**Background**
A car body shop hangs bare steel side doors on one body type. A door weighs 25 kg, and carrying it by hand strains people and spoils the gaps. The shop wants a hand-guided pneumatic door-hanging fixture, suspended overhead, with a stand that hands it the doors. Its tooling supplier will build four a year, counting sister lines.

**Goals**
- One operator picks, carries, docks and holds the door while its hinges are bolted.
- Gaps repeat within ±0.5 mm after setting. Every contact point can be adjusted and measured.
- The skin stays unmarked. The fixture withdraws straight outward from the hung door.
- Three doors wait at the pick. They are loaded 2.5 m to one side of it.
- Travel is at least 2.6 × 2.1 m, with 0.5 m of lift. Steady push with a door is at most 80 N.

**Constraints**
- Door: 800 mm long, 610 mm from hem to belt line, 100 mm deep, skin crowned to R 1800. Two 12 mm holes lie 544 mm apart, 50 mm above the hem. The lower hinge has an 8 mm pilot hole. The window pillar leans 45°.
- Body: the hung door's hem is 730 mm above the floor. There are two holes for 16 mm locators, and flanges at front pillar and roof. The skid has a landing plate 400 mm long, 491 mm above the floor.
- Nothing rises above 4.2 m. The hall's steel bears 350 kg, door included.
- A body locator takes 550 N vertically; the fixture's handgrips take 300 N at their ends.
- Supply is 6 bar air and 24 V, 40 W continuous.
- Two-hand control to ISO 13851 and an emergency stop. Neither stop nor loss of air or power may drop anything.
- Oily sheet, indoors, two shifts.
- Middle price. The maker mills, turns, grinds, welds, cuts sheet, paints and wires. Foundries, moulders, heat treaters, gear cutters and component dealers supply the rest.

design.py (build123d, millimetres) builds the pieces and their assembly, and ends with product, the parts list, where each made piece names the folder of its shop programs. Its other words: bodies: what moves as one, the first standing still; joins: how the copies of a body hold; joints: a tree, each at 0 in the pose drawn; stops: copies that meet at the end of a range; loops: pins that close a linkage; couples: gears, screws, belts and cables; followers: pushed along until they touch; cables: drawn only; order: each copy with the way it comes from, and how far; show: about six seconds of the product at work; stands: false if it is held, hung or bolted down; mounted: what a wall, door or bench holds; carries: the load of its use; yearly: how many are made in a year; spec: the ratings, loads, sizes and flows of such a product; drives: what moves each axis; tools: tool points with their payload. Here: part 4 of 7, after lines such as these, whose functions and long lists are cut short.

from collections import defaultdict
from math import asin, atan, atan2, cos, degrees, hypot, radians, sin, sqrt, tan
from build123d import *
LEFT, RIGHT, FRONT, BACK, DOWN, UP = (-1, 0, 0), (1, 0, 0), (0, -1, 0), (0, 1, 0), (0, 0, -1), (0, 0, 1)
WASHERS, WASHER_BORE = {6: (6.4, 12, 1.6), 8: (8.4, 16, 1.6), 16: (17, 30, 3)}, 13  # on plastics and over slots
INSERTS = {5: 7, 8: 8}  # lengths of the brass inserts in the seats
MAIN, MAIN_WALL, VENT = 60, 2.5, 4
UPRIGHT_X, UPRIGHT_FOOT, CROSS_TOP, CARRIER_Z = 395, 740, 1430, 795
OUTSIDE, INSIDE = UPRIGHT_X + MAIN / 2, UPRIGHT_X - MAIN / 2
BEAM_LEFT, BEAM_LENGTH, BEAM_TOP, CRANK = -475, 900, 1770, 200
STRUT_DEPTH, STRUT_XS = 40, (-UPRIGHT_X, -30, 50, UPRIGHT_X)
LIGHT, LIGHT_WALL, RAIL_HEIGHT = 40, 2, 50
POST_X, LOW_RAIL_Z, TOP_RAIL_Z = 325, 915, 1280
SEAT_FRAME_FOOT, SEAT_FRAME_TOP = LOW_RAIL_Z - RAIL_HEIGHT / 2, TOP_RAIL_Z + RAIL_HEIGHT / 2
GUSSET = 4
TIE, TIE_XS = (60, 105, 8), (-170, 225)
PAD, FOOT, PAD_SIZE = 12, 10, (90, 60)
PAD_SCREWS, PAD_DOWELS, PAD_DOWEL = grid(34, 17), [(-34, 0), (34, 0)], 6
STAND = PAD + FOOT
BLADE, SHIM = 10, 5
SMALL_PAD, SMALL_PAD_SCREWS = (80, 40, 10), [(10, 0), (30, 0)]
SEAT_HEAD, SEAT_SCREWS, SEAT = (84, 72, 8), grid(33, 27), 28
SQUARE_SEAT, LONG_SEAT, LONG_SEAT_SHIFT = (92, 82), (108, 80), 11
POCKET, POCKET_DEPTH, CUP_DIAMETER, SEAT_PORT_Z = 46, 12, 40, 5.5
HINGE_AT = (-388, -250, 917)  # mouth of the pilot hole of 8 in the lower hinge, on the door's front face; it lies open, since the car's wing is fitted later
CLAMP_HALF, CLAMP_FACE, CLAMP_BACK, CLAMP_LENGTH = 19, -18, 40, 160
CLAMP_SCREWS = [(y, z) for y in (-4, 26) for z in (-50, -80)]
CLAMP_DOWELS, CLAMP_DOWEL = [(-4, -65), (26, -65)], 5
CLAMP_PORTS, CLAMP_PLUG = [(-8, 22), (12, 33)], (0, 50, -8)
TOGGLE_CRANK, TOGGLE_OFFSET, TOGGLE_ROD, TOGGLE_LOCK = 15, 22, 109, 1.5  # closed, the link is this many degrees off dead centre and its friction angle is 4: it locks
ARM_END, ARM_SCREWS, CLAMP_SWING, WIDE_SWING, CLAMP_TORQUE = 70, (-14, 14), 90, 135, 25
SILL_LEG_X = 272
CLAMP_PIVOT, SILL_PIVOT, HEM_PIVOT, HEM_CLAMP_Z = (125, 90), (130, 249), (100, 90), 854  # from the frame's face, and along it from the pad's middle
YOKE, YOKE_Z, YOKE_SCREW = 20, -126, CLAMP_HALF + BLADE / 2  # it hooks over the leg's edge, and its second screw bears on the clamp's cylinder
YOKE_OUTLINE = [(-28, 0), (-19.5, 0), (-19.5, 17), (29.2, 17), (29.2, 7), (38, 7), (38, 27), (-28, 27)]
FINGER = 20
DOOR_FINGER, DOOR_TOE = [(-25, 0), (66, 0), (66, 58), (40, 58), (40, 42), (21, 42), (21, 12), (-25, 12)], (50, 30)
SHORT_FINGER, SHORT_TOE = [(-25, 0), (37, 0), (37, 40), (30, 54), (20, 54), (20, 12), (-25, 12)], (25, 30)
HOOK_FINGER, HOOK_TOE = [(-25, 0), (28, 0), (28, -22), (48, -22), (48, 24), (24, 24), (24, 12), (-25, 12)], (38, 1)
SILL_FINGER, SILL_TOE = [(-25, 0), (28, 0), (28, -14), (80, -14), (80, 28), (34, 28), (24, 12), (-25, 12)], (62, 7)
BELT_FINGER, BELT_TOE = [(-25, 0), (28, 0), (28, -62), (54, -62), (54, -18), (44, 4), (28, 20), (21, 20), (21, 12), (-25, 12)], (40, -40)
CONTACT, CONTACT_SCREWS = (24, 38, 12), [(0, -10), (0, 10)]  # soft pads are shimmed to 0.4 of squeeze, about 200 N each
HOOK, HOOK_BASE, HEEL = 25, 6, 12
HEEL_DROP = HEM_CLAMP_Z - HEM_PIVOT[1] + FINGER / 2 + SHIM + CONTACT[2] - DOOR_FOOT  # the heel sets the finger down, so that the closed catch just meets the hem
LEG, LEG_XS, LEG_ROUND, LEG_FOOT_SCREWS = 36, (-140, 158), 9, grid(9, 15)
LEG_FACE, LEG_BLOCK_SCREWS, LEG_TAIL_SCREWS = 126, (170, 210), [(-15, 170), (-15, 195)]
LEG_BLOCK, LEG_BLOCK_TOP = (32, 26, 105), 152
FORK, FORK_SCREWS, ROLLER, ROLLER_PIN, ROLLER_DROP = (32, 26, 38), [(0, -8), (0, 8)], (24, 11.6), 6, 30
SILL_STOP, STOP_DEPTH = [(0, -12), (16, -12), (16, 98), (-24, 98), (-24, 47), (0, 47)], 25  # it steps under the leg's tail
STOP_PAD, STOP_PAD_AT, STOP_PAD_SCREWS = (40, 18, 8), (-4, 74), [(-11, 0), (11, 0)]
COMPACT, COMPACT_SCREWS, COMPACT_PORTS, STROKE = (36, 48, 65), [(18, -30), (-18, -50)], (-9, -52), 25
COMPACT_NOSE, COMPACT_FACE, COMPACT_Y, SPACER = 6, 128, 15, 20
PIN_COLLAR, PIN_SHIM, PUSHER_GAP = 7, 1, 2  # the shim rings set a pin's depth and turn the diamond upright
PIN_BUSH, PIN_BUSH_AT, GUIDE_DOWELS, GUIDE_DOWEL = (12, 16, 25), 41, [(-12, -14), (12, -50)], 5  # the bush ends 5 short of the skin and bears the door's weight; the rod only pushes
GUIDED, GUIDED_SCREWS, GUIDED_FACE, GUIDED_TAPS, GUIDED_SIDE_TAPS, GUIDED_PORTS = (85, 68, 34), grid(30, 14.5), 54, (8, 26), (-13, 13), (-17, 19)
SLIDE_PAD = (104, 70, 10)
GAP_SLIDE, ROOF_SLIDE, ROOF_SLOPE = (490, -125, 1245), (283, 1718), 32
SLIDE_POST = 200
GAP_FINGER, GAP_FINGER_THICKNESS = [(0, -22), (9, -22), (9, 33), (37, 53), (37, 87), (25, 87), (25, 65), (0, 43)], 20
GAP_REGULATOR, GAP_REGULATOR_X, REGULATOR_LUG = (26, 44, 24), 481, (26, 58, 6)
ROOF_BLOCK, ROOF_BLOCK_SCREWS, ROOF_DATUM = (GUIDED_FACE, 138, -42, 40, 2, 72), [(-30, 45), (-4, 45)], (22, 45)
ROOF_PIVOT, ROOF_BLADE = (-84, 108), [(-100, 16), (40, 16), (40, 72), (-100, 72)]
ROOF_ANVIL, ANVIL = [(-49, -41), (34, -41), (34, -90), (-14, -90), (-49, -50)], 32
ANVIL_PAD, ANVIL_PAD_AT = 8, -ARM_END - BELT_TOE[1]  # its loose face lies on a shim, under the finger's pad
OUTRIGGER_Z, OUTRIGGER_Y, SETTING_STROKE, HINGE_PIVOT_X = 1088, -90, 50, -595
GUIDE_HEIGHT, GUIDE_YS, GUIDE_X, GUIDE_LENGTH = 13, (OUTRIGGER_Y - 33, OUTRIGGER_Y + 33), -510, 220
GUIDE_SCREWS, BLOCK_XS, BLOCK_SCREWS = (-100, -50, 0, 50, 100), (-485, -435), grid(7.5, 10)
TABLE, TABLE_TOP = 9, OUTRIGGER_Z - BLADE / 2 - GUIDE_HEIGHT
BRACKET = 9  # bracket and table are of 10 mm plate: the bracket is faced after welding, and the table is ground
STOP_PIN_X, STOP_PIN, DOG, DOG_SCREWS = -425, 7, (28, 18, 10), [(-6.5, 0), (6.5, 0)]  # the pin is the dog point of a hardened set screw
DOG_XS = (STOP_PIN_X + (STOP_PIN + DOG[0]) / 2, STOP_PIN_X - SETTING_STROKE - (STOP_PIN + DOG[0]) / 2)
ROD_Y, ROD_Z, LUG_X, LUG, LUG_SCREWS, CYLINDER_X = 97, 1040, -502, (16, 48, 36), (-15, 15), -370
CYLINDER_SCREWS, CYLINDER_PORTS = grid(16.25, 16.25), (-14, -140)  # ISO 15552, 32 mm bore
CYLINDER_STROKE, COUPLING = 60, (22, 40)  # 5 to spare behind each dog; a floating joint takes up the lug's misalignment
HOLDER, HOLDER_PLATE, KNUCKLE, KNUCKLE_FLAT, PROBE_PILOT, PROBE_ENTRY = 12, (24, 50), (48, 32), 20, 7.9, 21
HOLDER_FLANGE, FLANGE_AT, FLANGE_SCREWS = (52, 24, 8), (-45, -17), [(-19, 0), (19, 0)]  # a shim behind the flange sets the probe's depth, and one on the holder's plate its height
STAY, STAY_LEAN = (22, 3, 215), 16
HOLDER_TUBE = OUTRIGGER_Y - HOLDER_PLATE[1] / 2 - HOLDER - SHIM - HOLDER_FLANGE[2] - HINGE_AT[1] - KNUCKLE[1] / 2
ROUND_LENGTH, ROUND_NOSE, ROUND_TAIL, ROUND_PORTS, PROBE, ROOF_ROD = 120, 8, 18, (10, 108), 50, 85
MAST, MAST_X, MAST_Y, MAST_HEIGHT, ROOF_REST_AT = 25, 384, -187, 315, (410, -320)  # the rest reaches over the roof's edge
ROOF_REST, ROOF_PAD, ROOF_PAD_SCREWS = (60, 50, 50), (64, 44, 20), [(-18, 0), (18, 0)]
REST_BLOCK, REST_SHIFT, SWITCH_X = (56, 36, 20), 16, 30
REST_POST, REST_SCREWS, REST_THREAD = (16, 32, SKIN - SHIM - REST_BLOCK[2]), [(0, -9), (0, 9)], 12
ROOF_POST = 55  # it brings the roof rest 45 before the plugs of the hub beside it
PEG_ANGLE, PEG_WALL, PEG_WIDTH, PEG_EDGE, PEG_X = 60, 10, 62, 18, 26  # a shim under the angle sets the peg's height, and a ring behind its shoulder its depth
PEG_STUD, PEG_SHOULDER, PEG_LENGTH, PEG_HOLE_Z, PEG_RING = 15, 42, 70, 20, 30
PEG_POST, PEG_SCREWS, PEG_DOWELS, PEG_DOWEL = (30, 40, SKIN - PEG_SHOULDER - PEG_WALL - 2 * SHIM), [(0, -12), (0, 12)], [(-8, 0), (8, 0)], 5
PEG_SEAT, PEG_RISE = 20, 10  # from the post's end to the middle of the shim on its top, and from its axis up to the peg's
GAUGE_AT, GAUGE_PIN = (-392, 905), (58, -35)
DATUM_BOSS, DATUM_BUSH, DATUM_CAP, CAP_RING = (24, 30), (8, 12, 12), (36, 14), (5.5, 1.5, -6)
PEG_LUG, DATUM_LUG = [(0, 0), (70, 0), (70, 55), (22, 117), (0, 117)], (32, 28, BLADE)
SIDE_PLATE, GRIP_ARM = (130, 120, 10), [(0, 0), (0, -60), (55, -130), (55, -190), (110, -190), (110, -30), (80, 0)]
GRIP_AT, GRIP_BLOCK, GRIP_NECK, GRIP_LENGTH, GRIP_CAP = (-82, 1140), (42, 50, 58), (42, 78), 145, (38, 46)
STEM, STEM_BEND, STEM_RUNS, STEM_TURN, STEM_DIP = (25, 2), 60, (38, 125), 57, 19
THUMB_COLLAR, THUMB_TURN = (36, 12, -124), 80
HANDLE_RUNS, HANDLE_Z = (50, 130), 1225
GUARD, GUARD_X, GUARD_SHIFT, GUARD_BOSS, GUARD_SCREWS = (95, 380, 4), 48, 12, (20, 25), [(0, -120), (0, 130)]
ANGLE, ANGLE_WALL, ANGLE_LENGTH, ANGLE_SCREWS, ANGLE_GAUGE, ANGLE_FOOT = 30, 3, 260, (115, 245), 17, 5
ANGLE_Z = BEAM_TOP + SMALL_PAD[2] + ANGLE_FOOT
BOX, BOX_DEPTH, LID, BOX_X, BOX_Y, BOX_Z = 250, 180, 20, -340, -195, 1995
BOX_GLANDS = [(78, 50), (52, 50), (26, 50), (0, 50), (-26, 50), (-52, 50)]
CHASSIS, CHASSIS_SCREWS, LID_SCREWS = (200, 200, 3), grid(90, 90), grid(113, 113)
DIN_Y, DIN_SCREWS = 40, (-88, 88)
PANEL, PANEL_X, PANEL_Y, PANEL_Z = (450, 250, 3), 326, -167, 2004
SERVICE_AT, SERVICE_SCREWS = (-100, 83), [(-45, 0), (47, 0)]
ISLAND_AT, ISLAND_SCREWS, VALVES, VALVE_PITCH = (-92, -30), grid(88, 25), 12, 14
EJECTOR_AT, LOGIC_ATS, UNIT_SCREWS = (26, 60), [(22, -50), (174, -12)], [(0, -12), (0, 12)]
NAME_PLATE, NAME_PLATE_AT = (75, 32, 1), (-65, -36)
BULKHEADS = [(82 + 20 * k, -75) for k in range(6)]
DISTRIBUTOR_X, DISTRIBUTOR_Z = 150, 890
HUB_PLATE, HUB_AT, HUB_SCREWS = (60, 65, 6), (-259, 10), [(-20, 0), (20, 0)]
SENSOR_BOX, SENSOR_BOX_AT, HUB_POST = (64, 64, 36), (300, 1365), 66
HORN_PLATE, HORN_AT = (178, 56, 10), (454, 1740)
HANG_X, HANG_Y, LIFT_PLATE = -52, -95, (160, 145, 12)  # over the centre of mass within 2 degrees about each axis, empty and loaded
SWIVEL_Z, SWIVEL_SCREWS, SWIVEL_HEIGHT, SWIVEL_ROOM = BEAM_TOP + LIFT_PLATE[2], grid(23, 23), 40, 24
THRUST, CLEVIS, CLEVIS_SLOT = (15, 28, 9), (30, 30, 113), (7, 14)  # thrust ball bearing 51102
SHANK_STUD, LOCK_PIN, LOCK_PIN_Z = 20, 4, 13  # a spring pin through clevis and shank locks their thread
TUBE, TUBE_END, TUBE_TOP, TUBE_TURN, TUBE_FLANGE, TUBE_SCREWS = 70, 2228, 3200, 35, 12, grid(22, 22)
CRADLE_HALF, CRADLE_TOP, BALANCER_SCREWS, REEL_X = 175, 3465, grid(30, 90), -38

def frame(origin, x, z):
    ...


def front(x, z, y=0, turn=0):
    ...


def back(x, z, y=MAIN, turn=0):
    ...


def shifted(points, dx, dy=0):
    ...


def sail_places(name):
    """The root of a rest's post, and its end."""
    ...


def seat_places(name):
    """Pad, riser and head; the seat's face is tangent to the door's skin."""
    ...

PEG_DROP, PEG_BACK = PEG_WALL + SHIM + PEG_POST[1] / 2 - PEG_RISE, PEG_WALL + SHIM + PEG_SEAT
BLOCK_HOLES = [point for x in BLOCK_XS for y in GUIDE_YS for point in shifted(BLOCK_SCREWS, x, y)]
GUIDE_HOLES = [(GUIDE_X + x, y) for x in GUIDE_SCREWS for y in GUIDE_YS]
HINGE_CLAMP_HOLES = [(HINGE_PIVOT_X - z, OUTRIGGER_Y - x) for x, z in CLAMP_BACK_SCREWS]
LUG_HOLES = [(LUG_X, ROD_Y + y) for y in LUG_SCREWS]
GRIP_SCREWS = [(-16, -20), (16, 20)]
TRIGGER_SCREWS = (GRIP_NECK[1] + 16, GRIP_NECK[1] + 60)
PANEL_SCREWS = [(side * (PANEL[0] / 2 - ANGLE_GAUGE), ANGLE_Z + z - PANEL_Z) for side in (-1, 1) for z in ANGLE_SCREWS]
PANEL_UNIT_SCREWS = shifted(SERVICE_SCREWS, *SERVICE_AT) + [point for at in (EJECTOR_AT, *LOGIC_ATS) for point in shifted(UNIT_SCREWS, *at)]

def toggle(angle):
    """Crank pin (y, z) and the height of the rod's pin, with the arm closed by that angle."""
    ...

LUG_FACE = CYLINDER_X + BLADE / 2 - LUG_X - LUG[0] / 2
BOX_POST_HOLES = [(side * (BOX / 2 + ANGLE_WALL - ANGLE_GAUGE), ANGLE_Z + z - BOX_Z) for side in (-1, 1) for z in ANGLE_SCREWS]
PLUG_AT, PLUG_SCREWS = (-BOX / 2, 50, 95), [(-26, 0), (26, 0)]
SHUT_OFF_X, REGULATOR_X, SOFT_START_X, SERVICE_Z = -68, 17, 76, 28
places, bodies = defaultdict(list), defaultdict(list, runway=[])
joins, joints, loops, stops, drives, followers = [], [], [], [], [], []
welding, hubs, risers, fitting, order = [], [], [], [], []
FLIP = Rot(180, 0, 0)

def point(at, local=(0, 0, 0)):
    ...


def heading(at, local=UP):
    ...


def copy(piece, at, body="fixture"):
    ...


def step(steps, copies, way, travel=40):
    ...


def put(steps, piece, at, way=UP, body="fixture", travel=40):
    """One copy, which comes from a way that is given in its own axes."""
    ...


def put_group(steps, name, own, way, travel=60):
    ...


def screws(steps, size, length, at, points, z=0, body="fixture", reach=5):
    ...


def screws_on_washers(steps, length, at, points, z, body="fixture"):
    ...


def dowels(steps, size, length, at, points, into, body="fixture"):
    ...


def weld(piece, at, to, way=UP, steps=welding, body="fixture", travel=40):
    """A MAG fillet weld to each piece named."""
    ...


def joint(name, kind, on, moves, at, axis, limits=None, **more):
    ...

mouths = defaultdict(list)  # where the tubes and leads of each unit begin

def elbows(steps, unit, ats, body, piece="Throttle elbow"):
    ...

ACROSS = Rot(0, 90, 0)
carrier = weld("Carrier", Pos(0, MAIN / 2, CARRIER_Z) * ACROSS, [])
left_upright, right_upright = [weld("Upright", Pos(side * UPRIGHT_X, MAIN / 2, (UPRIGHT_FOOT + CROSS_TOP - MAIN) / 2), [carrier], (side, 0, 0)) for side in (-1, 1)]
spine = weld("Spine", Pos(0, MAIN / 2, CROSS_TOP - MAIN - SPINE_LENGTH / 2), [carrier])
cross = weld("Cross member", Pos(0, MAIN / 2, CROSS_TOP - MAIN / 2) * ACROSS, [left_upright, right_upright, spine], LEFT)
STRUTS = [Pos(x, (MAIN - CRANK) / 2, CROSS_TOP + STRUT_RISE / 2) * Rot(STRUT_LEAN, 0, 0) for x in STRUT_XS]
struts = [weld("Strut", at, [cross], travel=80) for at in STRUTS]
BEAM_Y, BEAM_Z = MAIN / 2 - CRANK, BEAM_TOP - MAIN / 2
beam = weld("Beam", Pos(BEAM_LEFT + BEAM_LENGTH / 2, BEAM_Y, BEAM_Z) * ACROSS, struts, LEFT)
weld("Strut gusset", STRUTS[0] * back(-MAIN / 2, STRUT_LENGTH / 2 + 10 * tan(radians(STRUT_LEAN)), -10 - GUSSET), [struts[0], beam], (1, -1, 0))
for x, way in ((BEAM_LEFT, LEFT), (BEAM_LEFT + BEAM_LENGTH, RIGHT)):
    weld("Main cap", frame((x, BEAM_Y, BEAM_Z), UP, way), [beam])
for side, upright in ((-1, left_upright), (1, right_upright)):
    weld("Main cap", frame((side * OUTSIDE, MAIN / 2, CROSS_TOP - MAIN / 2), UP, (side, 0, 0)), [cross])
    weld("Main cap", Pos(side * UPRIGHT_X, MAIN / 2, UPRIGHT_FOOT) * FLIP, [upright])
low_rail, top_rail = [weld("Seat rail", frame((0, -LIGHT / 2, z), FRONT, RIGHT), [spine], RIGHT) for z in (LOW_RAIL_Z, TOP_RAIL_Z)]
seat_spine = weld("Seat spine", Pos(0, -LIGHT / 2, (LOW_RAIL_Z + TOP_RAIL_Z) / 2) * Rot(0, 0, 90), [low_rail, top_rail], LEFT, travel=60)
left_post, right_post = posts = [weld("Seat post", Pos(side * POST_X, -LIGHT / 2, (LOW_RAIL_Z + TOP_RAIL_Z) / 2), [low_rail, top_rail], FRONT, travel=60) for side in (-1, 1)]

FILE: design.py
for side, post in zip((-1, 1), posts):
    weld("Light cap", Pos(side * POST_X, -LIGHT / 2, SEAT_FRAME_TOP), [post])
    weld("Light cap", Pos(side * POST_X, -LIGHT / 2, SEAT_FRAME_FOOT) * FLIP, [post])
    gusset_y = 8 - LIGHT
    weld("Rail gusset", frame((side * LIGHT / 2, gusset_y - side * GUSSET / 2, TOP_RAIL_Z - RAIL_HEIGHT / 2), (side, 0, 0), (0, side, 0)), [top_rail, seat_spine], (0, 0, -side))
    weld("Post gusset", frame((side * (POST_X - LIGHT / 2), gusset_y - side * GUSSET / 2, LOW_RAIL_Z + RAIL_HEIGHT / 2), (-side, 0, 0), (0, side, 0)), [low_rail, post], (0, 0, -side))
for x in TIE_XS:
    weld("Tie plate", back(x, CARRIER_Z + (MAIN + TIE[1]) / 2, 0), [carrier, low_rail], (0, 1, 1))

def mount(name, at, on, own):
    """A pad on the frame, and on it a foot with what that bears."""
    dowels(risers, PAD_DOWEL, 20, at * Pos(0, 0, 1), PAD_DOWELS, weld("Pad", at, on))
    put_group(risers, name, own, heading(at), 200)
    screws(risers, 8, 20, at, PAD_SCREWS, STAND, reach=130)


def stand(name, at, on, pieces):
    """A foot with the pieces that are welded to it; the last of them is given back."""
    own = []
    last = weld("Foot", at * Pos(0, 0, PAD), [], steps=own)
    for piece, place, way in pieces:
        last = weld(piece, place, [last], way, own)
    mount(name, at, on, own)
    return last


def edgewise(at, thickness=BLADE):
    """A blade on a foot: its X points away from the frame, and its Y is the foot's."""
    return at * frame((thickness / 2, 0, STAND), UP, LEFT)


def cylinder(steps, name, kind, at, on, way, force, axis=UP, limits=(0, STROKE), travel=40):
    """An air cylinder; its force is that of its working stroke at 6 bar. Limits that begin under 0 draw its rod out."""
    case, piston = copy(f"{kind} cylinder", at, on), copy(f"{kind} piston", at * Pos(0, 0, -limits[0]), name)
    step(steps, [case, piston], heading(at, way), travel)
    joint(name, "slide", on, name, at, axis, limits)
    drives.append({"joint": name, "by": [case, piston], "rated": force, "peak": force, "speed": 150})
    return case, piston


def clamp(steps, name, at, path, on="fixture", closed=0, swing=CLAMP_SWING, outlets=90):
    """A toggle clamp, drawn with its arm closed by that angle; the arm's place is given back."""
    y, z, height = toggle(closed)
    arm, pin, fork = at * Rot(closed, 0, 0), at * Pos(0, y, z), at * Pos(0, TOGGLE_OFFSET, height)
    parts = [copy("Clamp case", at, on), copy("Clamp arm", arm, name), copy("Clamp piston", fork, f"{name} piston"),
             copy("Clamp link", pin * Rot(degrees(atan2(height - z, TOGGLE_OFFSET - y)), 0, 0), f"{name} link")]
    own = []
    step(own, parts, UP)
    joint(name, "hinge", on, name, at, RIGHT, (CLAMP_SWING - swing - closed, CLAMP_SWING - closed))
    joint(f"{name} link", "hinge", name, f"{name} link", pin, RIGHT)
    joint(f"{name} piston", "slide", on, f"{name} piston", fork, UP)
    loops.append({"between": [f"{name} link", f"{name} piston"], "at": point(fork), "axis": heading(at, RIGHT)})
    drives.append({"joint": name, "by": parts[:2], "rated": CLAMP_TORQUE, "peak": 1.2 * CLAMP_TORQUE, "speed": 90, "brake": True})  # the brake is the toggle's lock
    elbows(own, name, [at * Pos(x, y, -CLAMP_LENGTH) * Rot(0, 0, outlets) * FLIP for x, y in CLAMP_PORTS], on)
    steps += [{"group": name, "steps": own}, {"put": ["@" + name], "path": [heading(at, move) for move in path]}]
    mouths[name].append([on, point(at, CLAMP_PLUG), heading(at, BACK)])
    return arm


def dowelled_clamp(steps, name, at, blade, side, on, way=-1, rise=0, **more):
    """A clamp with a blade at that side, which comes that way along its Y, and so far ahead of its place."""
    face = at * frame((side * CLAMP_HALF, 0, 0), BACK, (side, 0, 0))
    dowels(steps, CLAMP_DOWEL, 16, face * Pos(0, 0, -7), [(y, side * z) for y, z in CLAMP_DOWELS], blade, on)
    arm = clamp(steps, name, at, [(-7.5 * side, 0, 0), (0, 160 * way, rise)], on, **more)
    screws(steps, 6, 20, face, [(y, side * z) for y, z in CLAMP_SCREWS], BLADE, on)
    return arm


def side_clamp(steps, name, at, blade, side, fingers, hand, pad="Contact pad", on="fixture", **more):
    """A clamp with its finger, which reaches to that hand."""
    arm = dowelled_clamp(steps, name, at, blade, side, on, **more)
    if pad == "Hem hook":
        put(steps, "Finger heel", arm * Pos(0, 0, ARM_END), body=name, travel=20)
        screws(steps, 6, 20, arm, [(x, 0) for x in ARM_SCREWS], ARM_END + HEEL, name)
        arm *= Pos(0, HEEL_DROP, HEEL)
    piece, toe = fingers
    own = []
    put(own, piece, arm * frame((0, hand * FINGER / 2, ARM_END), (hand, 0, 0), (0, -hand, 0)), body=name)
    contact = arm * frame((hand * toe[0], -FINGER / 2, ARM_END + toe[1]), RIGHT, FRONT)
    put(own, "Pad shim", contact, body=name)
    if pad.endswith("hook"):
        put(own, pad, contact * frame((-HOOK / 2, 0, SHIM), BACK, RIGHT), BACK, name)
    else:
        put(own, pad, contact * Pos(0, 0, SHIM), body=name)
    screws(own, 4, 20, contact, CONTACT_SCREWS, SHIM + HOOK_BASE, name)
    put_group(steps, f"{name} finger", own, heading(arm), 20)
    screws(steps, 6, 20, arm, [(x, 0) for x in ARM_SCREWS], ARM_END + 12, name)


def clamp_on(at, side, pivot):
    return at * Pos(-side * (BLADE / 2 + CLAMP_HALF), pivot[1], pivot[0]) * Rot(-90, 0, 0)


def anvil(steps, piece, at, on="fixture"):
    """On the free side of a clamp, under its finger, with a shimmed pad."""
    at *= frame((-CLAMP_HALF - ANVIL, 0, 0), BACK, RIGHT)
    own, face = [], at * frame((ANVIL_PAD_AT, ROOF_ANVIL[0][1], CONTACT[0] / 2), UP, BACK)
    put(own, piece, at, DOWN, on)
    put(own, "Pad shim", face, body=on)
    put(own, "Anvil pad", face * Pos(0, 0, SHIM), body=on)
    screws(own, 4, 20, face, CONTACT_SCREWS, SHIM + ANVIL_PAD - 4.5, on)
    put_group(steps, piece.lower(), own, heading(at, DOWN), 40)
    screws(steps, 6, 30, at * FLIP, [(y, -z) for y, z in CLAMP_SCREWS], -12, on, 15)


def datum(steps, at, boss, body="fixture"):
    """A measuring bush in its boss, under a white cap."""
    bush = put(steps, "Datum bush", at * Pos(0, 0, DATUM_BOSS[1] - DATUM_BUSH[2]), body=body, travel=20)
    own, at = [], at * Pos(0, 0, DATUM_BOSS[1])
    put(own, "Datum cap", at, body=body)
    joins.extend([[bush, boss, "press"], [put(own, "Cap ring", at * Pos(0, 0, CAP_RING[2]), DOWN, body, 10), bush, "press"]])
    put_group(steps, f"datum cap {len(places['Datum cap'])}", own, heading(at), 15)


def compact_cylinder(steps, name, body, on, length, tip, out=0):
    """A compact cylinder with a pin or a pad on its rod, which is drawn out that far, screwed on by its +X side; a pin is first pushed into its bush."""
    own, nose, limits = [], body * Pos(0, 0, COMPACT_NOSE + out), (-out, STROKE - out)
    stops.extend({"joint": name, "at": end, "between": list(pair)} for pair in [cylinder(own, name, "Compact", body, on, LEFT, 290, limits=limits)] for end in limits)
    if tip == "Pusher pad":
        put(own, "Stud M6x25", nose * Pos(0, 0, 15), body=name, travel=15)
    else:
        put(own, "Pin shim", nose, body=name, travel=5)
        nose *= Pos(0, 0, PIN_SHIM)
    put(own, tip, nose, body=name, travel=20)
    path = [(-10, 0, 0)] if tip == "Pusher pad" else [(0, 0, -21 - out), (-30, 0, 0), (0, 40, 0)]
    steps += [{"group": name, "steps": own}, {"put": ["@" + name], "path": [heading(body, move) for move in path]}]
    screws(steps, 5, length, body * frame((-COMPACT[0] / 2, 0, 0), BACK, LEFT), [(y, -z) for y, z in COMPACT_SCREWS], body=on)
    elbows(steps, name, [body * frame((0, COMPACT[1] / 2, z), (way, 0, -1), BACK) for z, way in zip(COMPACT_PORTS, (-0.5, 0))], on)
    mouths[name].append([on, point(body, (0, -COMPACT[1] / 2 - 1.5, -56)), heading(body, DOWN)])


def pin_guide(steps, body, on, plate_copy, shim):
    """The guide, dowelled to its plate through the shim, if it has one."""
    face = body * frame((COMPACT[0] / 2 + SPACER + shim, 0, 0), BACK, LEFT)
    dowels(steps, GUIDE_DOWEL, 24, face * Pos(0, 0, -9), [(y, -z) for y, z in GUIDE_DOWELS], plate_copy, on)
    if shim:
        put(steps, "Cylinder shim", body * frame((COMPACT[0] / 2 + SPACER, 0, 0), BACK, RIGHT), DOWN, on, 18)
    own = []
    guide = put(own, "Pin guide", body, body=on)
    joins.append([put(own, "Pin bush", body * Pos(0, 0, PIN_BUSH_AT), body=on, travel=30), guide, "press"])
    put_group(steps, guide, own, heading(body, LEFT), 18)


def compact_on(at, blade_side, packing):
    """The place of a compact cylinder beside a blade."""
    return at * Pos(0, COMPACT_Y, STAND + COMPACT_FACE) * Rot(0, 0, 90 - 90 * blade_side) * Pos(-BLADE / 2 - packing - COMPACT[0] / 2, 0, 0)


def guided(name, at, pad_on, pad_way):
    pad = weld("Slide pad", at * Pos(0, 0, -SLIDE_PAD[2]), pad_on, pad_way)
    pair = cylinder(fitting, name, "Guided", at, "fixture", UP, 190, RIGHT)
    stops.extend({"joint": name, "at": end, "between": list(pair)} for end in (0, STROKE))
    screws(fitting, 4, 40, at, GUIDED_SCREWS, GUIDED[2])
    elbows(fitting, name, [at * Pos(x, 0, GUIDED[2]) * Rot(0, 0, 90) for x in GUIDED_PORTS], "fixture")
    mouths[name].append(["fixture", point(at, (-GUIDED[0] / 2, 0, 28)), heading(at, LEFT)])
    return pad, at * frame((GUIDED_FACE, 0, 0), UP, RIGHT)


def round_cylinder(steps, name, at, on, outlets):
    pair = cylinder(steps, name, "Round", at, on, UP, 190, travel=ROUND_TAIL + 4)
    stops.extend({"joint": name, "at": end, "between": list(pair)} for end in (0, STROKE))
    elbows(steps, name, [at * frame((0, 16, z), outlets, BACK) for z in ROUND_PORTS], on)
    mouths[name].append([on, point(at, (0, 14, 60)), heading(at, BACK)])
    return at * Pos(0, 0, ROUND_LENGTH + ROUND_NOSE)


# Legs: two roll on to the skid's landing plate, their tails before its edge, and two carry a sill clamp and a door pin each
for x, tail in zip(LEG_XS, ("Sill stop", "Sill guide")):
    at, name = front(x, CARRIER_Z, turn=180), "left roller" if x < 0 else "right roller"
    blade = edgewise(at, LEG)
    own, foot = [], at * Pos(0, 0, PAD)
    put(own, "Leg foot", foot)
    put(own, "Roller leg", blade, RIGHT)
    screws(own, 6, 16, foot * FLIP, LEG_FOOT_SCREWS, -6.5)
    mount(f"{name} leg", at, [carrier], own)
    if tail == "Sill guide":
        put(fitting, tail, blade * Pos(*LEG_TAIL_SCREWS[0], LEG))
        screws(fitting, 6, 25, blade, LEG_TAIL_SCREWS, LEG + 12)
    else:
        own, face = [], blade * frame((LEG_TAIL_SCREWS[0][0] + (STOP_DEPTH - SHIM) / 2, LEG_TAIL_SCREWS[0][1], LEG), UP, LEFT)
        put(own, tail, face)
        face *= Pos(*STOP_PAD_AT, 0) * FLIP
        put(own, "Stop shim", face)
        put(own, "Stop pad", face * Pos(0, 0, SHIM))
        screws(own, 4, 20, face, STOP_PAD_SCREWS, SHIM + STOP_PAD[2] - 4.5)
        put_group(fitting, "sill stop", own, RIGHT, 40)
        screws(fitting, 6, 30, blade, LEG_TAIL_SCREWS, LEG + SILL_STOP[1][0])
    top = Pos(x, -STAND - LEG_FACE - LEG_BLOCK[1] / 2, CARRIER_Z - LEG_BLOCK_TOP)
    put(fitting, "Leg block", top, FRONT)
    screws(fitting, 6, 30, at, [(0, y) for y in LEG_BLOCK_SCREWS], STAND + LEG_FACE + LEG_BLOCK[1] - 7)
    under = top * Pos(0, 0, -LEG_BLOCK[2]) * FLIP
    put(fitting, "Leg shim", under)
    fork = put(fitting, "Roller fork", under * Pos(0, 0, SHIM))
    screws(fitting, 4, 25, under, FORK_SCREWS, SHIM + 12)
    axle = under * Pos(0, 0, SHIM + ROLLER_DROP) * ACROSS
    put(fitting, "Roller", axle * Pos(0, 0, -ROLLER[1] / 2), LEFT, name)
    dowels(fitting, ROLLER_PIN, 32, axle * Pos(0, 0, -16), [(0, 0)], fork)
    joint(name, "hinge", "fixture", name, axle, UP)
for side, word, fingers, pin in ((-1, "left", ("Sill finger", SILL_TOE), "Round pin"), (1, "right", ("Hook finger", HOOK_TOE), "Diamond pin")):
    at = front(side * SILL_LEG_X, CARRIER_Z, turn=180)
    blade = stand(f"{word} sill leg", at, [carrier], [("Sill leg", edgewise(at), RIGHT)])
    side_clamp(fitting, f"{word} sill clamp", clamp_on(at, side, SILL_PIVOT), blade, side, fingers, -side)
    yoke = clamp_on(at, side, SILL_PIVOT) * frame((0, 0, YOKE_Z + side * YOKE / 2), (side, 0, 0), (0, 0, -side))
    put(fitting, "Sill yoke", yoke, BACK)
    yoke *= frame((0, YOKE_OUTLINE[-1][1], YOKE / 2), RIGHT, BACK)
    screws(fitting, 5, 20, yoke, [(YOKE_SCREW, 0)])
    screws(fitting, 5, 12, yoke, [(0, 0)], 1.5)
    at = compact_on(at, 1, SHIM + SPACER)
    pin_guide(fitting, at, "fixture", blade, SHIM)
    compact_cylinder(fitting, f"{word} pin", at, "fixture", 70, pin)

# Catches for the door's hem, hooks for its belt flange, and a clamp that grips the flange of the body's front pillar against its anvil
for name, at, on, side, fingers, hand, pad in (
    ("left door clamp", front(-388, HEM_CLAMP_Z, turn=180), [left_upright], 1, ("Short finger", SHORT_TOE), -1, "Hem hook"),
    ("right door clamp", front(369, HEM_CLAMP_Z, turn=180), [right_upright], 1, ("Door finger", DOOR_TOE), 1, "Hem hook"),
    ("left belt clamp", front(-141, TOP_RAIL_Z, -LIGHT), [top_rail], 1, ("Belt finger", BELT_TOE), -1, "Belt hook"),
    ("right belt clamp", front(212, TOP_RAIL_Z + 12, -LIGHT), [top_rail], -1, ("Belt finger", BELT_TOE), -1, "Belt hook"),
    ("pillar clamp", STRUTS[0] * front(22, 22, -STRUT_DEPTH / 2), [struts[0]], 1, ("Pillar finger", BELT_TOE), -1, "Soft pad"),
):
    piece, pivot = ("Hem blade", HEM_PIVOT) if pad == "Hem hook" else ("Clamp blade", CLAMP_PIVOT)
    blade = stand(f"{name} riser", at * Rot(0, 0, 90 * (pad == "Soft pad")), on, [(piece, edgewise(at), RIGHT)])
    side_clamp(fitting, name, clamp_on(at, side, pivot), blade, side, fingers, hand, pad, rise=160 * (pad == "Soft pad"))
    if pad == "Soft pad":
        anvil(fitting, "Pillar anvil", clamp_on(at, side, pivot))

# Pushers, which drive the fixture off the hung door, and its pegs out of the body
at = front(UPRIGHT_X, 1050)
stand("pusher riser", at, [right_upright], [("Pusher blade", edgewise(at), RIGHT)])
for name, side, piece, packing, length in (("door pusher", 1, "Cylinder spacer", SPACER, 65), ("body pusher", -1, "Cylinder shim", SHIM, 50)):
    body = compact_on(at, side, packing)
    put(fitting, piece, body * frame((COMPACT[0] / 2, 0, 0), BACK, RIGHT), DOWN, travel=10)
    compact_cylinder(fitting, name, body, "fixture", length, "Pusher pad")

# Gap slide, whose finger bears behind the centre pillar and takes up the pegs' play along the car; slanted slide with the roof clamp
at = front(OUTSIDE + LIGHT / 2, GAP_SLIDE[2] - SLIDE_PAD[2] - LIGHT / 2, GAP_SLIDE[1] - SLIDE_PAD[1] / 2 + SLIDE_POST / 2)
slide_post = weld("Slide post", at, [right_upright], RIGHT)
for end in (at, at * FLIP):
    weld("Light cap", end * Pos(0, 0, SLIDE_POST / 2), [slide_post], RIGHT)
pad, face = guided("gap slide", Pos(*GAP_SLIDE), [slide_post], UP)
put(fitting, "Gap shim", face * Pos(GUIDED[2] / 2, 0, 0), body="gap slide")
put(fitting, "Gap finger", face * frame(((GUIDED[2] + GAP_FINGER_THICKNESS) / 2, 0, SHIM), UP, LEFT), RIGHT, "gap slide")
screws(fitting, 5, 20, face, [(GUIDED[2] / 2, y) for y in GUIDED_SIDE_TAPS], 14, "gap slide")
at = front(GAP_REGULATOR_X, GAP_SLIDE[2] - SLIDE_PAD[2] - REGULATOR_LUG[1] + GAP_REGULATOR[1] / 2, GAP_SLIDE[1])
weld("Regulator lug", at, [pad], FRONT)
GAP_REGULATOR_AT = at * Pos(0, 0, REGULATOR_LUG[2])
put(fitting, "Gap regulator", GAP_REGULATOR_AT)  # it sets the slide's force
screws(fitting, 4, 12, GAP_REGULATOR_AT, UNIT_SCREWS, 8)
ROOF = front(*ROOF_SLIDE, -CRANK - SLIDE_PAD[2], -ROOF_SLOPE)
_, face = guided("roof slide", ROOF, [beam], UP)
roof_block = put(fitting, "Roof block", ROOF, RIGHT, "roof slide")
screws(fitting, 5, 30, face, [(z, 0) for z in GUIDED_TAPS], 22, "roof slide")
own, at = [], ROOF * frame((ROOF_BLOCK[1], 0, 0), BACK, RIGHT)
blade = put(own, "Roof blade", at, body="roof slide")
datum(own, at * Pos(*ROOF_DATUM, BLADE), weld("Datum boss", at * Pos(*ROOF_DATUM, BLADE), [blade], steps=own, body="roof slide"), "roof slide")
ROOF_CLAMP = ROOF * Pos(ROOF_BLOCK[1] - CLAMP_HALF, *ROOF_PIVOT)
side_clamp(own, "roof clamp", ROOF_CLAMP, blade, 1, ("Roof finger", BELT_TOE), -1, "Soft pad", on="roof slide", closed=CLAMP_SWING, outlets=-90)
anvil(own, "Roof anvil", ROOF_CLAMP, "roof slide")
put_group(fitting, "roof clamp unit", own, heading(ROOF, FRONT), 120)
screws(fitting, 6, 20, at, ROOF_BLOCK_SCREWS, BLADE, "roof slide")
joins.append([put(fitting, "Tag", ROOF * Pos(sum(ROOF_BLOCK[:2]) / 2, ROOF_BLOCK[3] - 15, ROOF_BLOCK[5]), body="roof slide", travel=10), roof_block, "glue"])

# Outrigger
at, bracket_at = front(-UPRIGHT_X, OUTRIGGER_Z), Pos(0, 0, OUTRIGGER_Z - BLADE / 2)
stand("outrigger bracket", at, [left_upright], [("Outrigger bracket", bracket_at, FRONT)])
own, top, under, hinge = [], Pos(0, 0, TABLE_TOP), TABLE_TOP - TABLE, "hinge arm"
put(own, "Outrigger table", Pos(0, 0, under), body="setting slide")
for y in GUIDE_YS:
    step(own, [copy("Guide rail", top * Pos(GUIDE_X, y, 0), "setting slide")] + [copy("Guide block", top * Pos(x, y, 0)) for x in BLOCK_XS], UP)
screws(own, 3, 12, top, GUIDE_HOLES, 3.5, "setting slide")
dogs = [put(own, "Stop dog", top * Pos(x, OUTRIGGER_Y, 0), body="setting slide") for x in DOG_XS]
screws(own, 5, 12, top, [p for x in DOG_XS for p in shifted(DOG_SCREWS, x, OUTRIGGER_Y)], DOG[2] - 5.5, "setting slide")
put(own, "Drive lug", Pos(LUG_X, ROD_Y, under), DOWN, "setting slide")
arm = clamp(own, hinge, frame((HINGE_PIVOT_X, OUTRIGGER_Y, under - CLAMP_BACK), FRONT, LEFT), [(0, -60, 0)], "setting slide", CLAMP_SWING, WIDE_SWING, -90)
screws(own, 6, 16, top, HINGE_CLAMP_HOLES + LUG_HOLES, body="setting slide")
holder_steps, HOLDER_AT = [], Pos(HINGE_PIVOT_X, OUTRIGGER_Y, under - CLAMP_BACK - ARM_END - SHIM - HOLDER)
put(own, "Holder shim", HOLDER_AT * Pos(0, 0, HOLDER), DOWN, hinge)
holder = weld("Holder plate", HOLDER_AT, [], steps=holder_steps, body=hinge)
holder = weld("Holder arm", HOLDER_AT * front(0, 0, -HOLDER_PLATE[1] / 2), [holder], steps=holder_steps, body=hinge)
KNUCKLE_X = HINGE_AT[0] + PROBE_ENTRY - SETTING_STROKE - STROKE - PROBE - ROUND_NOSE - ROUND_LENGTH - KNUCKLE_FLAT
knuckle = Pos(KNUCKLE_X, *HINGE_AT[1:])
probe_steps, flange_at = [], knuckle * front(0, 0, KNUCKLE[1] / 2 + HOLDER_TUBE + HOLDER_FLANGE[2] + SHIM)
put(holder_steps, "Flange shim", flange_at, body=hinge)
holder = weld("Holder flange", flange_at * Pos(0, 0, SHIM), [], steps=probe_steps, body=hinge)
holder = weld("Holder tube", knuckle * front(0, 0, KNUCKLE[1] / 2 + HOLDER_TUBE), [holder], steps=probe_steps, body=hinge)
holder = weld("Knuckle", knuckle * front(0, 0, KNUCKLE[1] / 2), [holder], steps=probe_steps, body=hinge)
weld("Hose stay", knuckle * Rot(0, STAY_LEAN, 0) * Pos(0, 0, KNUCKLE_FLAT), [holder], steps=probe_steps, body=hinge)
put_group(holder_steps, "probe holder", probe_steps, FRONT, 40)
screws(holder_steps, 5, 20, flange_at, FLANGE_SCREWS, SHIM + HOLDER_FLANGE[2], hinge)
nose = round_cylinder(holder_steps, "hinge probe", knuckle * Pos(KNUCKLE_FLAT, 0, 0) * ACROSS, hinge, LEFT)
put(holder_steps, "Set screw M5x6", knuckle * front(KNUCKLE_FLAT - ROUND_TAIL / 2, 0, -14), body=hinge, travel=10)
put(holder_steps, "Hinge probe", nose, body="hinge probe", travel=15)
put_group(own, "hinge holder", holder_steps, FRONT, 80)
screws(own, 6, 25, arm, [(x, 0) for x in ARM_SCREWS], ARM_END + SHIM + HOLDER, hinge)
weld("Cylinder lug", frame((CYLINDER_X - BLADE / 2, ROD_Y, ROD_Z), BACK, RIGHT), [left_upright], RIGHT)
at = frame((CYLINDER_X + BLADE / 2, ROD_Y, ROD_Z), UP, LEFT)
cylinder(fitting, "setting slide", "Setting", at, "fixture", DOWN, 415, DOWN, (0, SETTING_STROKE), 180)
screws(fitting, 6, 20, at, CYLINDER_SCREWS, BLADE)
put(fitting, "Thin nut M10x1.25", at * Pos(0, 0, LUG_FACE - COUPLING[1] - 5), body="setting slide", travel=25)
put(fitting, "Floating joint", at * Pos(0, 0, LUG_FACE - COUPLING[1]), body="setting slide", travel=20)
put_group(fitting, "outrigger slide", own, LEFT, 260)
screws(fitting, 3, 12, bracket_at, BLOCK_HOLES, BRACKET)
stop_pin = put(fitting, "Stop screw", bracket_at * Pos(STOP_PIN_X, OUTRIGGER_Y, 17), travel=25)
put(fitting, "Thin nut M10", bracket_at * Pos(STOP_PIN_X, OUTRIGGER_Y, BRACKET), travel=15)
stops += [{"joint": "setting slide", "at": end, "between": [dog, stop_pin]} for end, dog in zip((0, SETTING_STROKE), dogs)]
for k in (0, 1):
    put(fitting, "Thin nut M10x1.25", at * Pos(0, 0, LUG_FACE + LUG[0] + 5 * k), body="setting slide", travel=20)
elbows(fitting, "setting slide", [at * frame((0, 23.5, z), UP, BACK) for z in CYLINDER_PORTS], "fixture", "Large elbow")
mouths["setting slide"].append(["fixture", point(at, (0, 22, -70)), heading(at, BACK)])


# Small rests with their seating switches, body pegs, and the finger from which the door's front gap is measured
def rest(name, at):
    put(fitting, "Rest shim", at)
    own = []
    put(own, "Rest block", at * Pos(0, 0, SHIM))
    switch = at * Pos(SWITCH_X, 0, SHIM + REST_BLOCK[2] - 1)
    put(own, "Seating switch", switch, DOWN)
    put(own, "Switch nut", at * Pos(SWITCH_X, 0, SHIM - 4), DOWN)
    put_group(fitting, name, own, heading(at), 40)
    screws_on_washers(fitting, 25, at, REST_SCREWS, SHIM + REST_BLOCK[2] - 8)
    mouths[name].append(["fixture", point(switch, (0, 0, -42)), heading(at, DOWN)])


for name, piece, on in (("upper switch", "Upper sail post", cross), ("lower switch", "Lower sail post", left_upright)):
    root, end = sail_places(name)
    weld(piece, root, [on])
    rest(name, end)
horn_plate, at = weld("Horn plate", front(*HORN_AT, -CRANK), [beam]), front(HORN_AT[0] + 38, HORN_AT[1], -CRANK - HORN_PLATE[2])
weld("Roof post", at, [horn_plate])
rest("roof switch", at * Pos(0, 0, ROOF_POST))
lug = weld("Peg lug", front(OUTSIDE, 768, BLADE), [right_upright], RIGHT)
for at, on, piece, side in ((front(-406, 965), left_upright, "Dark peg plate", -1), (front(442, 802), lug, "Peg plate", 1)):
    post = weld("Peg post", at * Pos(0, -PEG_RISE, 0), [on])
    top = at * frame((0, PEG_POST[1] / 2 - PEG_RISE, PEG_POST[2] - PEG_SEAT), RIGHT, BACK)
    dowels(fitting, PEG_DOWEL, 30, top * Pos(0, 0, -15.5), PEG_DOWELS, post)
    put(fitting, "Peg shim", top, travel=18)
    at *= Pos(side * PEG_X, 0, PEG_POST[2] + SHIM + PEG_WALL)
    fitting.append({"put": [copy(piece, at * frame((PEG_EDGE + PEG_X * (side < 0), PEG_DROP, 0), DOWN, LEFT))], "path": [[0, 0, 10], [0, -120, 0]]})
    screws(fitting, 6, 25, top, PEG_SCREWS, SHIM + PEG_WALL)
    put(fitting, "Peg ring", at, travel=5)
    at *= Pos(0, 0, SHIM)
    peg = put(fitting, "Body peg", at, travel=20)
put(fitting, "Peg collar", at, travel=80)
joins.append([put(fitting, "Spring pin", at * front(0, PEG_HOLE_Z)), peg, "press"])
weld("Rest post", front(*GAUGE_AT), [left_upright])
at = front(*GAUGE_AT, -REST_POST[2])
gauge_finger = put(fitting, "Gauge finger", at * Pos(0, 0, 12) * Rot(0, 180, 0), DOWN)
screws(fitting, 6, 20, at, REST_SCREWS, 12)
dowels(fitting, 6, 20, at, [(-GAUGE_PIN[0], GAUGE_PIN[1])], gauge_finger)
at = Pos(-MAIN / 2 - 55, MAIN / 2, 1245) * FLIP
weld("Peg bar", at, [spine], LEFT)
put(fitting, "Body peg", at * Pos(0, 0, 20), travel=20)  # it parks the fixture on a post of the hall

# Seats
for name, on, riser_piece, piece in (
    ("upper left seat", left_post, "Seat riser", "Square seat"),
    ("upper right seat", right_post, "Cross seat riser", "Long seat"),
    ("lower left seat", left_post, "Left seat riser", "Long seat"),
    ("middle seat", low_rail, "Low seat riser", "Square seat"),
    ("lower right seat", right_post, "Right seat riser", "Long seat"),
):
    at, leaning, head = seat_places(name)
    stand(f"{name} riser", at, [on], [(riser_piece, leaning, UP), ("Seat head", head, UP)])
    put(fitting, "Seat shim", head * Pos(0, 0, SEAT_HEAD[2]))
    own, base = [], head * Pos(0, 0, SEAT_HEAD[2] + SHIM)
    seat_copy, floor = put(own, piece, base), base * Pos(0, 0, SEAT - POCKET_DEPTH)
    edge = base * frame((0, (SQUARE_SEAT if piece == "Square seat" else LONG_SEAT)[1] / 2, SEAT_PORT_Z), DOWN, BACK)
    joins += [[put(own, f"Insert M{size}x{INSERTS[size]}", place, travel=20), seat_copy, "press"] for size, place in ((8, floor), (5, edge))]  # melted in
    step(own, [copy("Vacuum cup", floor), copy("Cup stem", floor)], heading(floor), 20)
    elbows(own, name, [edge], "fixture")
    put_group(fitting, name, own, heading(base), 40)
    screws_on_washers(fitting, 35, base, SEAT_SCREWS, SEAT - 8)

# Measuring bushes under their white caps, tags and the guard
lug = weld("Datum lug", front(OUTSIDE + DATUM_LUG[0] / 2, 966, BLADE), [right_upright], RIGHT)
for at, on in ((front(-338, 1398), cross), (front(-248, 1272, -LIGHT), top_rail), (front(327, 1018, -LIGHT), right_post), (front(442, 966), lug)):
    datum(fitting, at, weld("Datum boss", at, [on]))
for at, on in ((front(-92, 1400), cross), (front(-82, LOW_RAIL_Z, -LIGHT), low_rail), (front(-UPRIGHT_X, 1150), left_upright), (front(UPRIGHT_X, 1125), right_upright), (front(UPRIGHT_X, 1185), right_upright)):
    joins.append([put(fitting, "Tag", at, travel=10), on, "glue"])
at = STRUTS[2] * front(GUARD_X - STRUT_XS[2], GUARD_SHIFT, -STRUT_DEPTH / 2)
for x, y in GUARD_SCREWS:
    weld("Guard boss", at * Pos(x, y, 0), [struts[2]])
put(fitting, "Guard", at * Pos(0, 0, GUARD_BOSS[1]))
screws_on_washers(fitting, 16, at, GUARD_SCREWS, GUARD_BOSS[1] + GUARD[2])

# Grips and buttons
SIDE_AT = front(-465, 1285)
side_plate = weld("Side plate", SIDE_AT, [left_upright], LEFT, travel=60)
at = frame((-465 - SIDE_PLATE[0] / 2, 0, 1300), FRONT, LEFT)
weld("Grip arm", at, [side_plate])
at *= Pos(-GRIP_AT[0], GRIP_AT[1] - 1300, BLADE)
put(fitting, "Grip block", at)
screws(fitting, 6, 30, at, GRIP_SCREWS, GRIP_BLOCK[0] - 20)
own, grip_lock, at = [], at * Pos(22, 0, GRIP_BLOCK[0] - 12) * ACROSS, at * Pos(0, 0, GRIP_BLOCK[0]) * Rot(0, 0, 50)
bar = put(own, "Grip bar", at)
joins.append([put(own, "Grip sleeve", at * Pos(0, 0, GRIP_NECK[1]), travel=GRIP_LENGTH + 5), bar, "press"])
put(own, "Stud M8x30", at * Pos(0, 0, GRIP_NECK[1] + GRIP_LENGTH + 16), travel=20)
put(own, "Grip cap", at * Pos(0, 0, GRIP_NECK[1] + GRIP_LENGTH), travel=20)
put(own, "Trigger", at, FRONT)
screws(own, 4, 20, at * front(0, 0, -24), [(0, z) for z in TRIGGER_SCREWS])
put_group(fitting, "control grip", own, LEFT, 30)
put(fitting, "Set screw M5x16", grip_lock, travel=25)
mouths["trigger"].append(["fixture", point(at, (0, -24, GRIP_NECK[1] + 6)), heading(at, DOWN)])
at = frame((-OUTSIDE, MAIN / 2, 775), (0, -cos(radians(STEM_DIP)), -sin(radians(STEM_DIP))), LEFT)
stem = weld("Grip stem", at, [left_upright])
at *= Pos(STEM_BEND, 0, STEM_RUNS[0]) * Rot(0, STEM_TURN, 0) * Pos(-STEM_BEND, 0, STEM_RUNS[1])
THUMB = at * Rot(0, 0, THUMB_TURN)
pair = [copy(piece, THUMB) for piece in ("Thumb collar", "Thumb lever")]
step(fitting, pair, heading(at), 130)
joins += [[pair[0], stem, "clamp"], [put(fitting, "Hand grip", at, travel=120), stem, "press"]]
mouths["thumb switch"].append(["fixture", point(THUMB, (THUMB_COLLAR[0] / 2 + 6, 0, THUMB_COLLAR[2])), heading(at, DOWN)])
devices = {}


def device(piece, name, at):
    put(fitting, piece, at)
    screws(fitting, 4, 12, at, HUB_SCREWS, 8)
    devices[name] = at

def distributor(name, at, on, way=UP, travel=40):
    weld("Distributor pad", at, [on], way, travel=travel)
    at = devices[name] = at * Pos(0, 0, SMALL_PAD[2])
    put(fitting, "Air distributor", at, travel=15)
    screws(fitting, 6, 20, at, HUB_SCREWS, 12)


for side, upright, word in ((-1, left_upright, "left"), (1, right_upright, "right")):
    weld("Handle", frame((side * UPRIGHT_X, MAIN, HANDLE_Z - HANDLE_RUNS[1] / 2 - STEM_BEND), UP, BACK), [upright])
    at = back(side * (UPRIGHT_X - 95), CROSS_TOP - MAIN + HUB_PLATE[1] / 2 + 1)
    weld("Hub plate", at, [cross])
    device("Palm button", f"{word} button", at * Pos(0, 0, HUB_PLATE[2]))
    distributor(f"lower {word}", back(side * UPRIGHT_X, DISTRIBUTOR_Z, turn=90), upright)
    distributor(f"upper {word}", back(side * DISTRIBUTOR_X, CROSS_TOP - MAIN / 2, turn=90 - 90 * side), cross)
weld("Hub plate", back(0, 1130), [spine])
device("Stop button", "stop button", back(0, 1130, MAIN + HUB_PLATE[2]))
distributor("middle", Pos(-88, -LIGHT / 2, SEAT_FRAME_TOP), top_rail, BACK, 120)
at = front(HUB_AT[0], CROSS_TOP - MAIN - HUB_PLATE[1] / 2, HUB_AT[1])
weld("Hub plate", at, [cross], DOWN, travel=140)
at = devices["left hub"] = at * Pos(0, 0, HUB_PLATE[2])
step(hubs, [copy("Sensor hub", at), copy("Hub plugs", at)], FRONT, 10)
screws(hubs, 4, 12, at, HUB_SCREWS, 8, reach=80)
hub_post = weld("Hub post", front(SENSOR_BOX_AT[0], SENSOR_BOX_AT[1] + (HUB_PLATE[1] - LIGHT) / 2, -HUB_POST / 2), [cross])
weld("Hub plate", front(*SENSOR_BOX_AT, -HUB_POST), [hub_post])
device("Sensor box", "right hub", front(*SENSOR_BOX_AT, -HUB_POST - HUB_PLATE[2]))
device("Long hub", "top hub", front(HORN_AT[0] - 32, HORN_AT[1], -CRANK - HORN_PLATE[2]))
device("Junction box", "junction box", SIDE_AT * Pos(-16, -28, SIDE_PLATE[2]))
device("Hand valve", "hand valve", SIDE_AT * Pos(-10, 38, SIDE_PLATE[2]))

# On the beam: roof rest, horn, safety ring, posts, box and valve panel
mast = weld("Mast", Pos(MAST_X, MAST_Y, BEAM_TOP + MAST_HEIGHT / 2) * Rot(0, 0, 90), [beam])
at = Pos(*ROOF_REST_AT, BEAM_TOP + MAST_HEIGHT)
weld("Mast head", at, [mast])
own, name = [], "roof rest"
nose = round_cylinder(own, name, at * Rot(0, 180, 0), "fixture", LEFT)
put(own, "Roof rod", nose, body=name, travel=15)
at = nose * Pos(0, 0, ROOF_ROD)
put(own, "Roof rest", at, body=name, travel=20)
at *= Pos(0, 0, ROOF_REST[2])
put(own, "Roof spacer", at, body=name)
put(own, "Roof pad", at * Pos(0, 0, SPACER), body=name)
screws_on_washers(own, 45, at, ROOF_PAD_SCREWS, SPACER + ROOF_PAD[2] - 8, name)
put_group(fitting, "roof rest unit", own, DOWN, ROUND_TAIL + 2)
put(fitting, "Thin nut M16x1.5", Pos(*ROOF_REST_AT, BEAM_TOP + MAST_HEIGHT + 10), travel=15)
at = Pos(336, BEAM_Y, BEAM_TOP)
weld("Guard boss", at, [beam])
HORN_PLACE = at * Pos(0, 0, GUARD_BOSS[1])
put(fitting, "Horn", HORN_PLACE, travel=12)
RING_AT = front(-86, BEAM_Z, -CRANK)
weld("Ring pad", RING_AT, [beam])
put(fitting, "Hoist ring", RING_AT * Pos(0, 0, 15), travel=20)
post_steps, post_feet = [], []
for side, x, y, pad in ((-1, BOX_X - BOX / 2 - ANGLE_WALL, BOX_Y - ANGLE_WALL, "Post pad"), (1, BOX_X + BOX / 2 + ANGLE_WALL, BOX_Y - ANGLE_WALL, "Post pad"),
                        (-1, PANEL_X - PANEL[0] / 2, PANEL_Y, "Post pad"), (1, PANEL_X + PANEL[0] / 2, PANEL_Y, "Panel shelf")):
    own, at = [], Pos(x + side * 4, y + ANGLE / 2, BEAM_TOP) * Rot(0, 0, 90 - 90 * side)
    if pad == "Panel shelf":
        at *= Pos(-ANGLE - 8, 0, 0) * Rot(0, 0, 180)  # past the beam's end the foot is turned inward
    weld(pad, at, [beam])
    foot = weld("Angle foot", at * Pos(0, 0, SMALL_PAD[2]), [], steps=own)
    weld("Angle post", Pos(x, y, ANGLE_Z) * Rot(0, 0, 45 + 45 * side), [foot], steps=own)
    post_steps.append(own)
    post_feet.append(at)
for k in (0, 1):
    put_group(fitting, f"box post {k + 1}", post_steps[k], UP)
    screws(fitting, 6, 12, post_feet[k], SMALL_PAD_SCREWS, SMALL_PAD[2] + ANGLE_FOOT)

own, BOX_AT = [], back(BOX_X, BOX_Z, BOX_Y)
put(own, "Box", BOX_AT)
GLANDS = [BOX_AT * frame((x, -BOX / 2, z), RIGHT, FRONT) for x, z in BOX_GLANDS]
step(own, [copy("Gland", at) for at in GLANDS], DOWN, 15)
POWER_PLUG = BOX_AT * frame(PLUG_AT, UP, LEFT)
put(own, "Power plug", POWER_PLUG)
screws(own, 4, 12, POWER_PLUG, PLUG_SCREWS, 5)
inner, CHASSIS_AT = [], BOX_AT * Pos(0, 0, 12 + CHASSIS[2])
put(inner, "Chassis plate", BOX_AT * Pos(0, 0, 12))
DIN_AT = CHASSIS_AT * Pos(0, DIN_Y, 0)
din_rail = put(inner, "Mounting rail", DIN_AT)
screws(inner, 4, 12, DIN_AT, [(x, 0) for x in DIN_SCREWS], 1)
step(inner, [copy("Nut M4", DIN_AT * Pos(x, 0, -CHASSIS[2]) * FLIP) for x in DIN_SCREWS], FRONT, 10)
DIN_XS = {"Terminals": -65.5, "Fuse terminal": -41, "Safety relay": -23.25, "Two-hand relay": -0.25, "Controller": 47.5}
for piece, x in DIN_XS.items():
    joins.append([put(inner, piece, DIN_AT * Pos(x, 0, 0), travel=15), din_rail, "snap"])
put_group(own, "chassis", inner, BACK, BOX_DEPTH)
screws(own, 5, 12, CHASSIS_AT, CHASSIS_SCREWS)
put(own, "Lid", BOX_AT * Pos(0, 0, BOX_DEPTH))
screws(own, 5, 30, BOX_AT, LID_SCREWS, BOX_DEPTH + LID)
put_group(fitting, "box", own, BACK, 60)
screws(fitting, 6, 12, BOX_AT * Rot(0, 180, 0), BOX_POST_HOLES, ANGLE_WALL)

own, PANEL_AT = [], front(PANEL_X, PANEL_Z, PANEL_Y)
PANEL_FACE, PANEL_BACK = PANEL_AT * Pos(0, 0, PANEL[2]), PANEL_AT * Rot(0, 180, 0)
panel = put(own, "Valve panel", PANEL_AT)
for k in (2, 3):
    put_group(own, f"panel post {k - 1}", post_steps[k], BACK)
screws(own, 6, 16, PANEL_FACE, PANEL_SCREWS)
step(own, [copy("Lock nut M6", PANEL_BACK * Pos(-x, y, ANGLE_WALL)) for x, y in PANEL_SCREWS], BACK, 40)
ISLAND = PANEL_BACK * Pos(-ISLAND_AT[0], ISLAND_AT[1], 0)
put(own, "Valve island", ISLAND)
screws(own, 4, 12, PANEL_FACE, shifted(ISLAND_SCREWS, *ISLAND_AT))
SERVICE = PANEL_FACE * Pos(*SERVICE_AT, 0)
step(own, [copy(piece, SERVICE) for piece in ("Service unit", "Shut-off knob", "Regulator knob", "Solenoid")] + [copy("Gauge", SERVICE * Pos(REGULATOR_X, 2, 52))]
     + [copy("Silencer", SERVICE * front(x, SERVICE_Z, -21)) for x in (SHUT_OFF_X, SOFT_START_X)], FRONT)
put(own, "Ejector", PANEL_FACE * Pos(*EJECTOR_AT, 0))
step(own, [copy(piece, PANEL_FACE * Pos(*at, 0)) for piece, at in zip(("Logic valve", "Memory valve"), LOGIC_ATS)], FRONT)
joins.append([put(own, "Name plate", PANEL_FACE * Pos(*NAME_PLATE_AT, 0), travel=10), panel, "glue"])
screws(own, 4, 12, PANEL_BACK, [(-x, y) for x, y in PANEL_UNIT_SCREWS])
step(own, [copy("Bulkhead", PANEL_FACE * Pos(x, y, 0)) for x, y in BULKHEADS], FRONT, 25)
step(own, [copy("Bulkhead nut", PANEL_BACK * Pos(-x, y, 0)) for x, y in BULKHEADS], BACK, 20)
put_group(fitting, "valve panel", own, BACK, 150)
for at in post_feet[2:]:
    screws(fitting, 6, 12, at, SMALL_PAD_SCREWS, SMALL_PAD[2] + ANGLE_FOOT)

# Swivel
own, SWIVEL = [], Pos(HANG_X, HANG_Y, SWIVEL_Z)
weld("Lift plate", Pos(HANG_X, HANG_Y, BEAM_TOP), [beam])
housing_copy = put(own, "Swivel housing", SWIVEL)
joins.append([put(own, "Swivel bush", SWIVEL * Pos(0, 0, SWIVEL_HEIGHT - 15), travel=20), housing_copy, "press"])
at = SWIVEL * Pos(0, 0, SWIVEL_ROOM - THRUST[2])
step(own, [copy("Thrust housing ring", at), copy("Thrust shaft ring", at, "hook")], DOWN, 30)
put(own, "Swivel shank", at, DOWN, "hook", 70)
at = SWIVEL * Pos(0, 0, SWIVEL_HEIGHT + 0.5)
clevis = put(own, "Chain clevis", at, body="hook", travel=25)
joins.append([put(own, "Lock pin", at * Pos(0, 0, LOCK_PIN_Z) * ACROSS, body="hook", travel=35), clevis, "press"])
put_group(fitting, "swivel", own, UP)
screws(fitting, 8, 35, SWIVEL, SWIVEL_SCREWS, 10)
for piece, drop in (("Washer M8", 0), ("Lock nut M8", WASHERS[8][2])):
    step(fitting, [copy(piece, SWIVEL * Pos(x, y, -LIFT_PLATE[2] - drop) * FLIP) for x, y in SWIVEL_SCREWS], DOWN, 18)
CLEVIS_AT = at * Pos(0, 0, CLEVIS[2])

# Carriage with balancer and chain tube, bridge and runway
own, AXIS = [], Pos(HANG_X, HANG_Y, 0)
floor = weld("Cradle floor", AXIS * Pos(0, 0, TUBE_TOP), [], steps=own, body="carriage")
CRADLE_Z = (TUBE_TOP + 8 + CRADLE_TOP) / 2
sides = [weld("Cradle side", AXIS * front(0, CRADLE_Z, side * CRADLE_HALF + 4), [floor], BACK, own, "carriage") for side in (-1, 1)]
weld("Cradle top", AXIS * Pos(0, 0, CRADLE_TOP), sides, steps=own, body="carriage")
